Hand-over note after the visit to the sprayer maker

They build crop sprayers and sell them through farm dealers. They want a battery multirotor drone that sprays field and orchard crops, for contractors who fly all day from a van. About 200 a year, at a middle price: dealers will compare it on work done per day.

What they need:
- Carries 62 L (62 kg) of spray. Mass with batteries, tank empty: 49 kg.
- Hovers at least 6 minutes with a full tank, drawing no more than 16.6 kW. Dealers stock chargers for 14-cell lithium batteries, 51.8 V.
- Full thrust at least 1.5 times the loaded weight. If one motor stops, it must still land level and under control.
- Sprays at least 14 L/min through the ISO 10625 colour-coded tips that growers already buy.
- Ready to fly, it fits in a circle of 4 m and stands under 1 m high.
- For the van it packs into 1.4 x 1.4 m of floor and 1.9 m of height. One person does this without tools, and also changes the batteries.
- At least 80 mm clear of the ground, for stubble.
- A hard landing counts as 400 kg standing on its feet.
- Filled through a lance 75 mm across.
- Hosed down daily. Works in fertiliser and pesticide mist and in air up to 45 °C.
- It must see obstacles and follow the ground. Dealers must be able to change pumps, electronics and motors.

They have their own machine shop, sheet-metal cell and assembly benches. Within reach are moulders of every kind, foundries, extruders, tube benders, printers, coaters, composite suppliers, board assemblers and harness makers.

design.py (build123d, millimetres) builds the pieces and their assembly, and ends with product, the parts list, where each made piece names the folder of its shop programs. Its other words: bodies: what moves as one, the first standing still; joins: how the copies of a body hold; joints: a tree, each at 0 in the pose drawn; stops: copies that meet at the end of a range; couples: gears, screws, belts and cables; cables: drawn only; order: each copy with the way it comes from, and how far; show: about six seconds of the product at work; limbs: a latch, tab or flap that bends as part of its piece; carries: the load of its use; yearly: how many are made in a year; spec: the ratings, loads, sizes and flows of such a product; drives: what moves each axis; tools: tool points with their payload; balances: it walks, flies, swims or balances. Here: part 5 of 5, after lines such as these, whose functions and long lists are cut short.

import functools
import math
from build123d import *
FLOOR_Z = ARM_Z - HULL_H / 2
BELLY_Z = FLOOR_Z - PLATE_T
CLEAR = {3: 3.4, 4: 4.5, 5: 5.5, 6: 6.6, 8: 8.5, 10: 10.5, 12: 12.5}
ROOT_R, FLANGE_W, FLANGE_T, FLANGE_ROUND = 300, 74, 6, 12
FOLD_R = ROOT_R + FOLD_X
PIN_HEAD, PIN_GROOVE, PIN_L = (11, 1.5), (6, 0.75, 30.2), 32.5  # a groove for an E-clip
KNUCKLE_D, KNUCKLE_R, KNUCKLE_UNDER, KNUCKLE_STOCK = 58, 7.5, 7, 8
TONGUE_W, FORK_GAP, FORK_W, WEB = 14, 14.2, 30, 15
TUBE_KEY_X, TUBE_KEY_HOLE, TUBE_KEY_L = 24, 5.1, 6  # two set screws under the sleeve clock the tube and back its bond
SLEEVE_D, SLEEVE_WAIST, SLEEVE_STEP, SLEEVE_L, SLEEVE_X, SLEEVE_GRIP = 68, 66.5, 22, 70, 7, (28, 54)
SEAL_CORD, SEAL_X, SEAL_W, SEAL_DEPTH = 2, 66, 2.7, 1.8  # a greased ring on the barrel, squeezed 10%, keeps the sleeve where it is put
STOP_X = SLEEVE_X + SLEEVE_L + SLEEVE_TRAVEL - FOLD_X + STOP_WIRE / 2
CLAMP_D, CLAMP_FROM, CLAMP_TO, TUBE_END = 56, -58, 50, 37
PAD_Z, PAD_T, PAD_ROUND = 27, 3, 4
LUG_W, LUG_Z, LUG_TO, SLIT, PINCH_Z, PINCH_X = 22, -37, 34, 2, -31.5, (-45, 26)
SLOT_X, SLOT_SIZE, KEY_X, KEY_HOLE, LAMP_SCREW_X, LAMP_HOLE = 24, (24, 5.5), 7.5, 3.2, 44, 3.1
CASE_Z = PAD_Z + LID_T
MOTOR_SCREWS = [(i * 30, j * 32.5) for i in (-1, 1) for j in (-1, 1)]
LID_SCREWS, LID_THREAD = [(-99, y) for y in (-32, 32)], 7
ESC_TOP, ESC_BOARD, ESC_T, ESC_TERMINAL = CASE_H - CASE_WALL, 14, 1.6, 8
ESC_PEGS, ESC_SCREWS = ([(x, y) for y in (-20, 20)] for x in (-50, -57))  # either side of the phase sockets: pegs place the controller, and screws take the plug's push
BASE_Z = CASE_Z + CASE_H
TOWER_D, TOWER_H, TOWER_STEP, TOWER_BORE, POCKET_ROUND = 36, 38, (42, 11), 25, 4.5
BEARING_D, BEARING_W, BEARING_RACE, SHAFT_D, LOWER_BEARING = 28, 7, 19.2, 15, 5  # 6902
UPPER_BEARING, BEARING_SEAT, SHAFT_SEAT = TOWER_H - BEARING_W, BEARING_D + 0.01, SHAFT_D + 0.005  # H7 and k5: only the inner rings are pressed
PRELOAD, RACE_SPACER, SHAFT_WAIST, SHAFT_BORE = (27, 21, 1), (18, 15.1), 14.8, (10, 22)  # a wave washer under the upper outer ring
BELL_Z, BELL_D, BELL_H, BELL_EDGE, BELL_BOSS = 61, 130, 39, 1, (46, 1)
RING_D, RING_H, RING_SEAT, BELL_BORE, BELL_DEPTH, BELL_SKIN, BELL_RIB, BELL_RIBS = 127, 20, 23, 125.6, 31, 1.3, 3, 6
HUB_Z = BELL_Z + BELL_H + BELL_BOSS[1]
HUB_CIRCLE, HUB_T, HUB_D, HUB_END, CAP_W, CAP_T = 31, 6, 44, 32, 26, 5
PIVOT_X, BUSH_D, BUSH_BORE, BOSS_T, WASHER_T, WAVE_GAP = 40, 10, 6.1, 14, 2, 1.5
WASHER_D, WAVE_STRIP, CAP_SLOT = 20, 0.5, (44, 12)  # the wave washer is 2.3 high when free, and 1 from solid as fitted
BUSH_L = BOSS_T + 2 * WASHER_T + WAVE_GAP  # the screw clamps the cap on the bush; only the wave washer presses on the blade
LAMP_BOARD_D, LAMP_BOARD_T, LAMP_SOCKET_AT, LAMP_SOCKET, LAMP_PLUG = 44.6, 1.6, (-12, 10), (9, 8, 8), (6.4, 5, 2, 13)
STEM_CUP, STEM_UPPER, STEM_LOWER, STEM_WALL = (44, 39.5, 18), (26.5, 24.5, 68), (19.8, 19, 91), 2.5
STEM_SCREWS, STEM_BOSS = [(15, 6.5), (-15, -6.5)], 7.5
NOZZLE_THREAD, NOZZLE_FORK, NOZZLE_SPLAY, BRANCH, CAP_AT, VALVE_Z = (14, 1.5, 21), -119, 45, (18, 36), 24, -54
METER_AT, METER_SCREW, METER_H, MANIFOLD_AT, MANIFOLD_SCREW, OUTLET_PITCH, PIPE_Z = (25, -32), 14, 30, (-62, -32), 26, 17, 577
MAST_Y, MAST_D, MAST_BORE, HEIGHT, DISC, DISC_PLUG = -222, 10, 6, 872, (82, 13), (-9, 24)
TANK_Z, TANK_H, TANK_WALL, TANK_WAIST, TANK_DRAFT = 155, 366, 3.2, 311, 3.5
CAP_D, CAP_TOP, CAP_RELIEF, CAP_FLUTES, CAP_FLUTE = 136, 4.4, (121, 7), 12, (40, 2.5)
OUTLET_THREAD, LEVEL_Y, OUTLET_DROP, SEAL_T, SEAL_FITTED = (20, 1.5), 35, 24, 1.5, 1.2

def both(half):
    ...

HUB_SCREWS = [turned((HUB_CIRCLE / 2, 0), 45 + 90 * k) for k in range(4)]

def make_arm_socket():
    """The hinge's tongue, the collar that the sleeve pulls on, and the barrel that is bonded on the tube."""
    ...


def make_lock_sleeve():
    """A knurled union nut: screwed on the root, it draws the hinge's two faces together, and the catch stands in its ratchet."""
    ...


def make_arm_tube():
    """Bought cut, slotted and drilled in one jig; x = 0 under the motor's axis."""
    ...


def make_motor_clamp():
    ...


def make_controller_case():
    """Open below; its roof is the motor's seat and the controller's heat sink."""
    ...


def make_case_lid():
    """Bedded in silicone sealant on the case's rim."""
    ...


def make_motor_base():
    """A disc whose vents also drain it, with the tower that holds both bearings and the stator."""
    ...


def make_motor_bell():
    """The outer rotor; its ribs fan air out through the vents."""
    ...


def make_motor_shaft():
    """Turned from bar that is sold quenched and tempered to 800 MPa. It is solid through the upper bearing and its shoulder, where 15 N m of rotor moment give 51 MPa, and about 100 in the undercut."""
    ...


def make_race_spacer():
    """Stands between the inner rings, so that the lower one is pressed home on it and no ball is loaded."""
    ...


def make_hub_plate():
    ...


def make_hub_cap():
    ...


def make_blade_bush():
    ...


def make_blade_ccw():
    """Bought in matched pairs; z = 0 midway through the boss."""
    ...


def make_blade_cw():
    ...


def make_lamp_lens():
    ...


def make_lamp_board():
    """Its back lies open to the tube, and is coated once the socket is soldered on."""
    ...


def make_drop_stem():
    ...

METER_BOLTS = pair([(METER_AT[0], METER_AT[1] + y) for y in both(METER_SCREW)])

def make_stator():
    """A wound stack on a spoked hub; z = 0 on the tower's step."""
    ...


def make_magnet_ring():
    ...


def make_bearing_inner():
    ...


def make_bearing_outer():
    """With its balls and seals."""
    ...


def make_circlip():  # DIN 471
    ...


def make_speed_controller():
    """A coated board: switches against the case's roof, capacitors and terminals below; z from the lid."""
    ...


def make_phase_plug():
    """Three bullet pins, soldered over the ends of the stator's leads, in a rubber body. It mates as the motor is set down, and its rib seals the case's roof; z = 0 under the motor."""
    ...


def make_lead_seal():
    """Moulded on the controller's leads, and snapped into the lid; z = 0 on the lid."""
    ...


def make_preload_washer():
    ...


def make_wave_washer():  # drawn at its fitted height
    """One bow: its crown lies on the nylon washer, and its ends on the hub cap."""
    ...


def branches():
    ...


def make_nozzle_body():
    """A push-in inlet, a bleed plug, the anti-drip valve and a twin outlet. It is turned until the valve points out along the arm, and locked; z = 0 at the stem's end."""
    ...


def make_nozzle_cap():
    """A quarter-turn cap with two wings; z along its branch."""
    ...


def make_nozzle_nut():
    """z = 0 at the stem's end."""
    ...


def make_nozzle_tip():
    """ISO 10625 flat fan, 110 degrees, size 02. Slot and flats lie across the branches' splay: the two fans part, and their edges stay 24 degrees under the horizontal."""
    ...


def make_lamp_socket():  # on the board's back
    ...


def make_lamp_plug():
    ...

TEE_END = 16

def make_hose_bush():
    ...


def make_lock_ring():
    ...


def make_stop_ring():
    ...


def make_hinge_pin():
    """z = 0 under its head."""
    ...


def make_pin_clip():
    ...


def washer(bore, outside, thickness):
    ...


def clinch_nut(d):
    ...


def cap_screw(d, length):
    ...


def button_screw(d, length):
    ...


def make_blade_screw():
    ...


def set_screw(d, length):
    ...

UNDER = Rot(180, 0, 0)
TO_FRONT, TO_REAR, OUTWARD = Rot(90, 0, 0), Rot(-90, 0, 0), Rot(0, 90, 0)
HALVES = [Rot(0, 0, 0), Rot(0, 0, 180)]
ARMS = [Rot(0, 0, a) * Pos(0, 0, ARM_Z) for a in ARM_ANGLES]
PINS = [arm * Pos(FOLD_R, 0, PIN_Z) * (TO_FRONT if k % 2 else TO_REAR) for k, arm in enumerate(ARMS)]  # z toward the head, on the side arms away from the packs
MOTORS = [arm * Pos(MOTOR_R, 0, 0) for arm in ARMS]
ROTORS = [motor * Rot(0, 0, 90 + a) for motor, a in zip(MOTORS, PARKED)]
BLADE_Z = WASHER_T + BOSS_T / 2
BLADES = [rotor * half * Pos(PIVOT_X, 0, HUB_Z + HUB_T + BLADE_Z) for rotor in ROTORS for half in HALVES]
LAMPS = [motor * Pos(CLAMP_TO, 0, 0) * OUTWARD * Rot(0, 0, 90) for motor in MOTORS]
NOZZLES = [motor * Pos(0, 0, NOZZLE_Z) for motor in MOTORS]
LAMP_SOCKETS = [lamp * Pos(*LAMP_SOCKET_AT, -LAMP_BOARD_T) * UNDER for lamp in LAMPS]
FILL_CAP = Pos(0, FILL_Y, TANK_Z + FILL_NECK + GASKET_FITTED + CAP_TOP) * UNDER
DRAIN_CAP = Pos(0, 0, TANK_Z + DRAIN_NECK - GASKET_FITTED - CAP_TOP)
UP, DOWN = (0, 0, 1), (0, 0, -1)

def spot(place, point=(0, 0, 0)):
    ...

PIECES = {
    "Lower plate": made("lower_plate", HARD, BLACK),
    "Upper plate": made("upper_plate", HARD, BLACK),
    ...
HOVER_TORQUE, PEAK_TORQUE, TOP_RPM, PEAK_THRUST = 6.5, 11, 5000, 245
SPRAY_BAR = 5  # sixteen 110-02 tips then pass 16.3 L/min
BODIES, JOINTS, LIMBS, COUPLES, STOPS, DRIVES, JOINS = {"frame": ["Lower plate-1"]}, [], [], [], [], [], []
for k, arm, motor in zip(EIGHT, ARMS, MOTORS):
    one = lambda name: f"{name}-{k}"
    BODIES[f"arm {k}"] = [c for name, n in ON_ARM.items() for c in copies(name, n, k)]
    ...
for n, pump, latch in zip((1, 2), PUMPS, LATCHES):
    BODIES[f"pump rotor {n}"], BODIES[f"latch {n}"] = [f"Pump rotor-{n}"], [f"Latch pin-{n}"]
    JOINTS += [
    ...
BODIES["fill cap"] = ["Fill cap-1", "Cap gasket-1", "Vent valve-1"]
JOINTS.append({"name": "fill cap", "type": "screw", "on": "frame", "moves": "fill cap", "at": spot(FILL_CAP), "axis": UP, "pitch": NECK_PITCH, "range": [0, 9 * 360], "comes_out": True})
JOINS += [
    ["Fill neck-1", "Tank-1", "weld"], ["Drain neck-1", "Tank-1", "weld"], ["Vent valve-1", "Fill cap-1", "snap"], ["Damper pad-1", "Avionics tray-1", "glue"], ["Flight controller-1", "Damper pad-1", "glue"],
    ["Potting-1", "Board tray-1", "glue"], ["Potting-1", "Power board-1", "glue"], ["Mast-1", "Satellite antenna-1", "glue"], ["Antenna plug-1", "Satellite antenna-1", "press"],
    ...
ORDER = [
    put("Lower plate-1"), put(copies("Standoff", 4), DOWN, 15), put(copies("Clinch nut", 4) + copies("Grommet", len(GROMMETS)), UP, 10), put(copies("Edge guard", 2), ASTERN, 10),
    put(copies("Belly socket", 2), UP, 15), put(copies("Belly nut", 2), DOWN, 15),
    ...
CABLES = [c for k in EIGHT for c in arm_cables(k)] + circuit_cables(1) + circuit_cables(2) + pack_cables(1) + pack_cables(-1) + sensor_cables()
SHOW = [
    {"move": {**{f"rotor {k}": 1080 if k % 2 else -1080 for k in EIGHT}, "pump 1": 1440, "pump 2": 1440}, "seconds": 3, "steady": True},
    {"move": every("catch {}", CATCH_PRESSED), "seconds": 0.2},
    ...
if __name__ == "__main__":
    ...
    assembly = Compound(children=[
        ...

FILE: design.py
        *[Pos(x, y, FLOOR_Z) * clinch_nut(4) for x, y in METER_BOLTS],  # Clinch nut
        *[Pos(x, y, BELLY_Z - METER_H) * UNDER * cap_screw(4, 35) for x, y in METER_BOLTS],  # Meter screw
        *[arm * Pos(ROOT_R + SLEEVE_X + SEAL_X, 0, 0) * OUTWARD * make_lock_ring() for arm in ARMS],  # Lock ring
        *[pin * Pos(0, 0, FORK_W / 2) * make_hinge_pin() for pin in PINS],  # Hinge pin
        *[pin * Pos(0, 0, FORK_W / 2 - PIN_GROOVE[2]) * UNDER * Rot(0, 0, 90 if k % 2 else -90) * make_pin_clip() for k, pin in enumerate(PINS)],  # Pin clip
        *[arm * Pos(FOLD_R + TUBE_KEY_X, 0, 0) * half * Pos(0, -KNUCKLE_D / 2, 0) * TO_FRONT * set_screw(5, TUBE_KEY_L) for arm in ARMS for half in HALVES],  # Tube screw
        *[arm * Pos(FOLD_R, 0, 0) * make_arm_socket() for arm in ARMS],  # Arm socket
        *[arm * Pos(ROOT_R + SLEEVE_X, 0, 0) * make_lock_sleeve() for arm in ARMS],  # Lock sleeve
        *[arm * Pos(FOLD_R + STOP_X, 0, 0) * OUTWARD * make_stop_ring() for arm in ARMS],  # Stop ring
        *[motor * make_arm_tube() for motor in MOTORS],  # Arm tube
        *[motor * make_motor_clamp() for motor in MOTORS],  # Motor clamp
        *[motor * Pos(x, -LUG_W / 2, PINCH_Z) * TO_FRONT * cap_screw(4, 20) for motor in MOTORS for x in PINCH_X],  # Pinch screw
        *[motor * half * Pos(x, -CLAMP_D / 2, 0) * TO_FRONT * button_screw(3, 6) for motor in MOTORS for half in HALVES for x in both(KEY_X)],  # Key screw
        *[motor * Pos(0, 0, PAD_Z) * make_case_lid() for motor in MOTORS],  # Case lid
        *[motor * Pos(x, y, PAD_Z) * UNDER * button_screw(3, 6) for motor in MOTORS for x, y in LID_SCREWS],  # Lid screw
        *[motor * Pos(0, 0, CASE_Z) * make_controller_case() for motor in MOTORS],  # Controller case
        *[motor * Pos(0, 0, CASE_Z) * make_speed_controller() for motor in MOTORS],  # Speed controller
        *[motor * Pos(x, y, CASE_Z + ESC_BOARD) * UNDER * button_screw(3, 6) for motor in MOTORS for x, y in ESC_SCREWS],  # Controller screw
        *[motor * Pos(0, 0, BASE_Z) * make_motor_base() for motor in MOTORS],  # Motor base
        *[motor * Pos(x, y, PAD_Z - PAD_T) * UNDER * cap_screw(4, 35) for motor in MOTORS for x, y in MOTOR_SCREWS],  # Motor screw
        *[motor * Pos(0, 0, BASE_Z + TOWER_STEP[1]) * make_stator() for motor in MOTORS],  # Stator
        *[motor * Pos(0, 0, BASE_Z + z) * make_bearing_outer() for motor in MOTORS for z in (LOWER_BEARING, UPPER_BEARING)],  # Bearing outer
        *[motor * Pos(0, 0, BASE_Z + z) * make_bearing_inner() for motor in MOTORS for z in (LOWER_BEARING, UPPER_BEARING)],  # Bearing inner
        *[motor * Pos(0, 0, BASE_Z + UPPER_BEARING - PRELOAD[2]) * make_preload_washer() for motor in MOTORS],  # Preload washer
        *[rotor * Pos(0, 0, BASE_Z + LOWER_BEARING + BEARING_W) * make_race_spacer() for rotor in ROTORS],  # Race spacer
        *[rotor * Pos(0, 0, BASE_Z) * make_motor_shaft() for rotor in ROTORS],  # Motor shaft
        *[rotor * Pos(0, 0, BASE_Z + LOWER_BEARING - 0.05) * make_circlip() for rotor in ROTORS],  # Circlip
        *[rotor * Pos(0, 0, BELL_Z) * make_motor_bell() for rotor in ROTORS],  # Motor bell
        *[rotor * Pos(0, 0, BELL_Z + RING_SEAT - RING_H) * make_magnet_ring() for rotor in ROTORS],  # Magnet ring
        *[rotor * Pos(0, 0, HUB_Z) * make_hub_plate() for rotor in ROTORS],  # Hub plate
        *[rotor * Pos(x, y, HUB_Z + HUB_T) * cap_screw(4, 14) for rotor in ROTORS for x, y in HUB_SCREWS],  # Hub screw
        *[rotor * Pos(0, 0, HUB_Z + HUB_T + BUSH_L) * make_hub_cap() for rotor in ROTORS],  # Hub cap
        *[place * Pos(0, 0, -BLADE_Z) * make_blade_bush() for place in BLADES],  # Blade bush
        *[place * Pos(0, 0, z) * washer(CLEAR[10], WASHER_D, WASHER_T) for place in BLADES for z in (-BLADE_Z, BOSS_T / 2)],  # Blade washer
        *[place * Pos(0, 0, BLADE_Z) * make_wave_washer() for place in BLADES],  # Wave washer
        *[place * Pos(0, 0, BUSH_L - BLADE_Z + CAP_T - 0.05) * make_blade_screw() for place in BLADES],  # Blade screw
        *[place * make_blade_ccw() for n, place in enumerate(BLADES) if n % 4 < 2],  # CCW blade
        *[place * make_blade_cw() for n, place in enumerate(BLADES) if n % 4 >= 2],  # CW blade
        *[place * make_lamp_lens() for place in LAMPS],  # Lamp lens
        *[place * Pos(0, 0, -LAMP_BOARD_T) * make_lamp_board() for place in LAMPS],  # Lamp board
        *[place * make_lamp_socket() for place in LAMP_SOCKETS],  # Lamp socket
        *[place * make_lamp_plug() for place in LAMP_SOCKETS],  # Lamp plug
        *[motor * Pos(LAMP_SCREW_X, 0, 0) * half * Pos(0, -CLAMP_D / 2, 0) * TO_FRONT * button_screw(3, 6) for motor in MOTORS for half in HALVES],  # Lamp screw
        *[motor * Pos(0, 0, BASE_Z) * make_phase_plug() for motor in MOTORS],  # Phase plug
        *[motor * Pos(0, 0, CASE_Z) * make_lead_seal() for motor in MOTORS],  # Lead seal
        *[motor * Pos(0, 0, LUG_Z) * UNDER * make_hose_bush() for motor in MOTORS],  # Hose bush
        *[motor * Pos(0, 0, LUG_Z) * make_drop_stem() for motor in MOTORS],  # Drop stem
        *[motor * Pos(x, y, LUG_Z - STEM_CUP[2]) * UNDER * cap_screw(3, 25) for motor in MOTORS for x, y in STEM_SCREWS],  # Stem screw
        *[place * make_nozzle_body() for place in NOZZLES],  # Nozzle body
        *[place * make_nozzle_nut() for place in NOZZLES],  # Nozzle nut
        *[place * branch * make_nozzle_cap() for place in NOZZLES for branch in branches()],  # Nozzle cap
        *[place * branch * make_nozzle_tip() for place in NOZZLES for branch in branches()],  # Nozzle tip
    ])

product = {
    "name": "Eight-rotor crop-spraying drone, 62 L",
    "yearly": 200,
    "pieces": PIECES,
    "bodies": BODIES,
    "joins": JOINS,
    "joints": JOINTS,
    "couples": COUPLES,
    "stops": STOPS,
    "limbs": LIMBS,
    "drives": DRIVES,
    "tools": [{"on": "Tank-1", "at": [0, 0, TANK_Z + TANK_H * 0.6], "payload_kg": 62}],
    "balances": True,
    "cables": CABLES,
    "order": ORDER,
    "show": SHOW,
    "carries": [{"on": ["Tank-1"], "newtons": 610}],
    "spec": {"size": [None, None, HEIGHT], "grams": 49000, "volts": 51.8, "watts": 16600, "loads": [{"on": "Hub plate-1", "newtons": PEAK_THRUST, "way": UP, "at": spot(MOTORS[0], (0, 0, HUB_Z + HUB_T))}], "flows": [
        {"of": "water", "bar": 0, "in": spot(FILL_CAP, (0, 0, CAP_TOP + 10)), "out": spot(DRAIN_CAP, (TEE_END - 2, 0, -OUTLET_DROP)), "bore": 8},
        {"of": "water", "bar": SPRAY_BAR, "in": spot(NOZZLES[0], (0, 0, NOZZLE_THREAD[2] - 2)), "out": spot(NOZZLES[0] * branches()[0], (0, 0, 50.5)), "bore": 1}]},
}
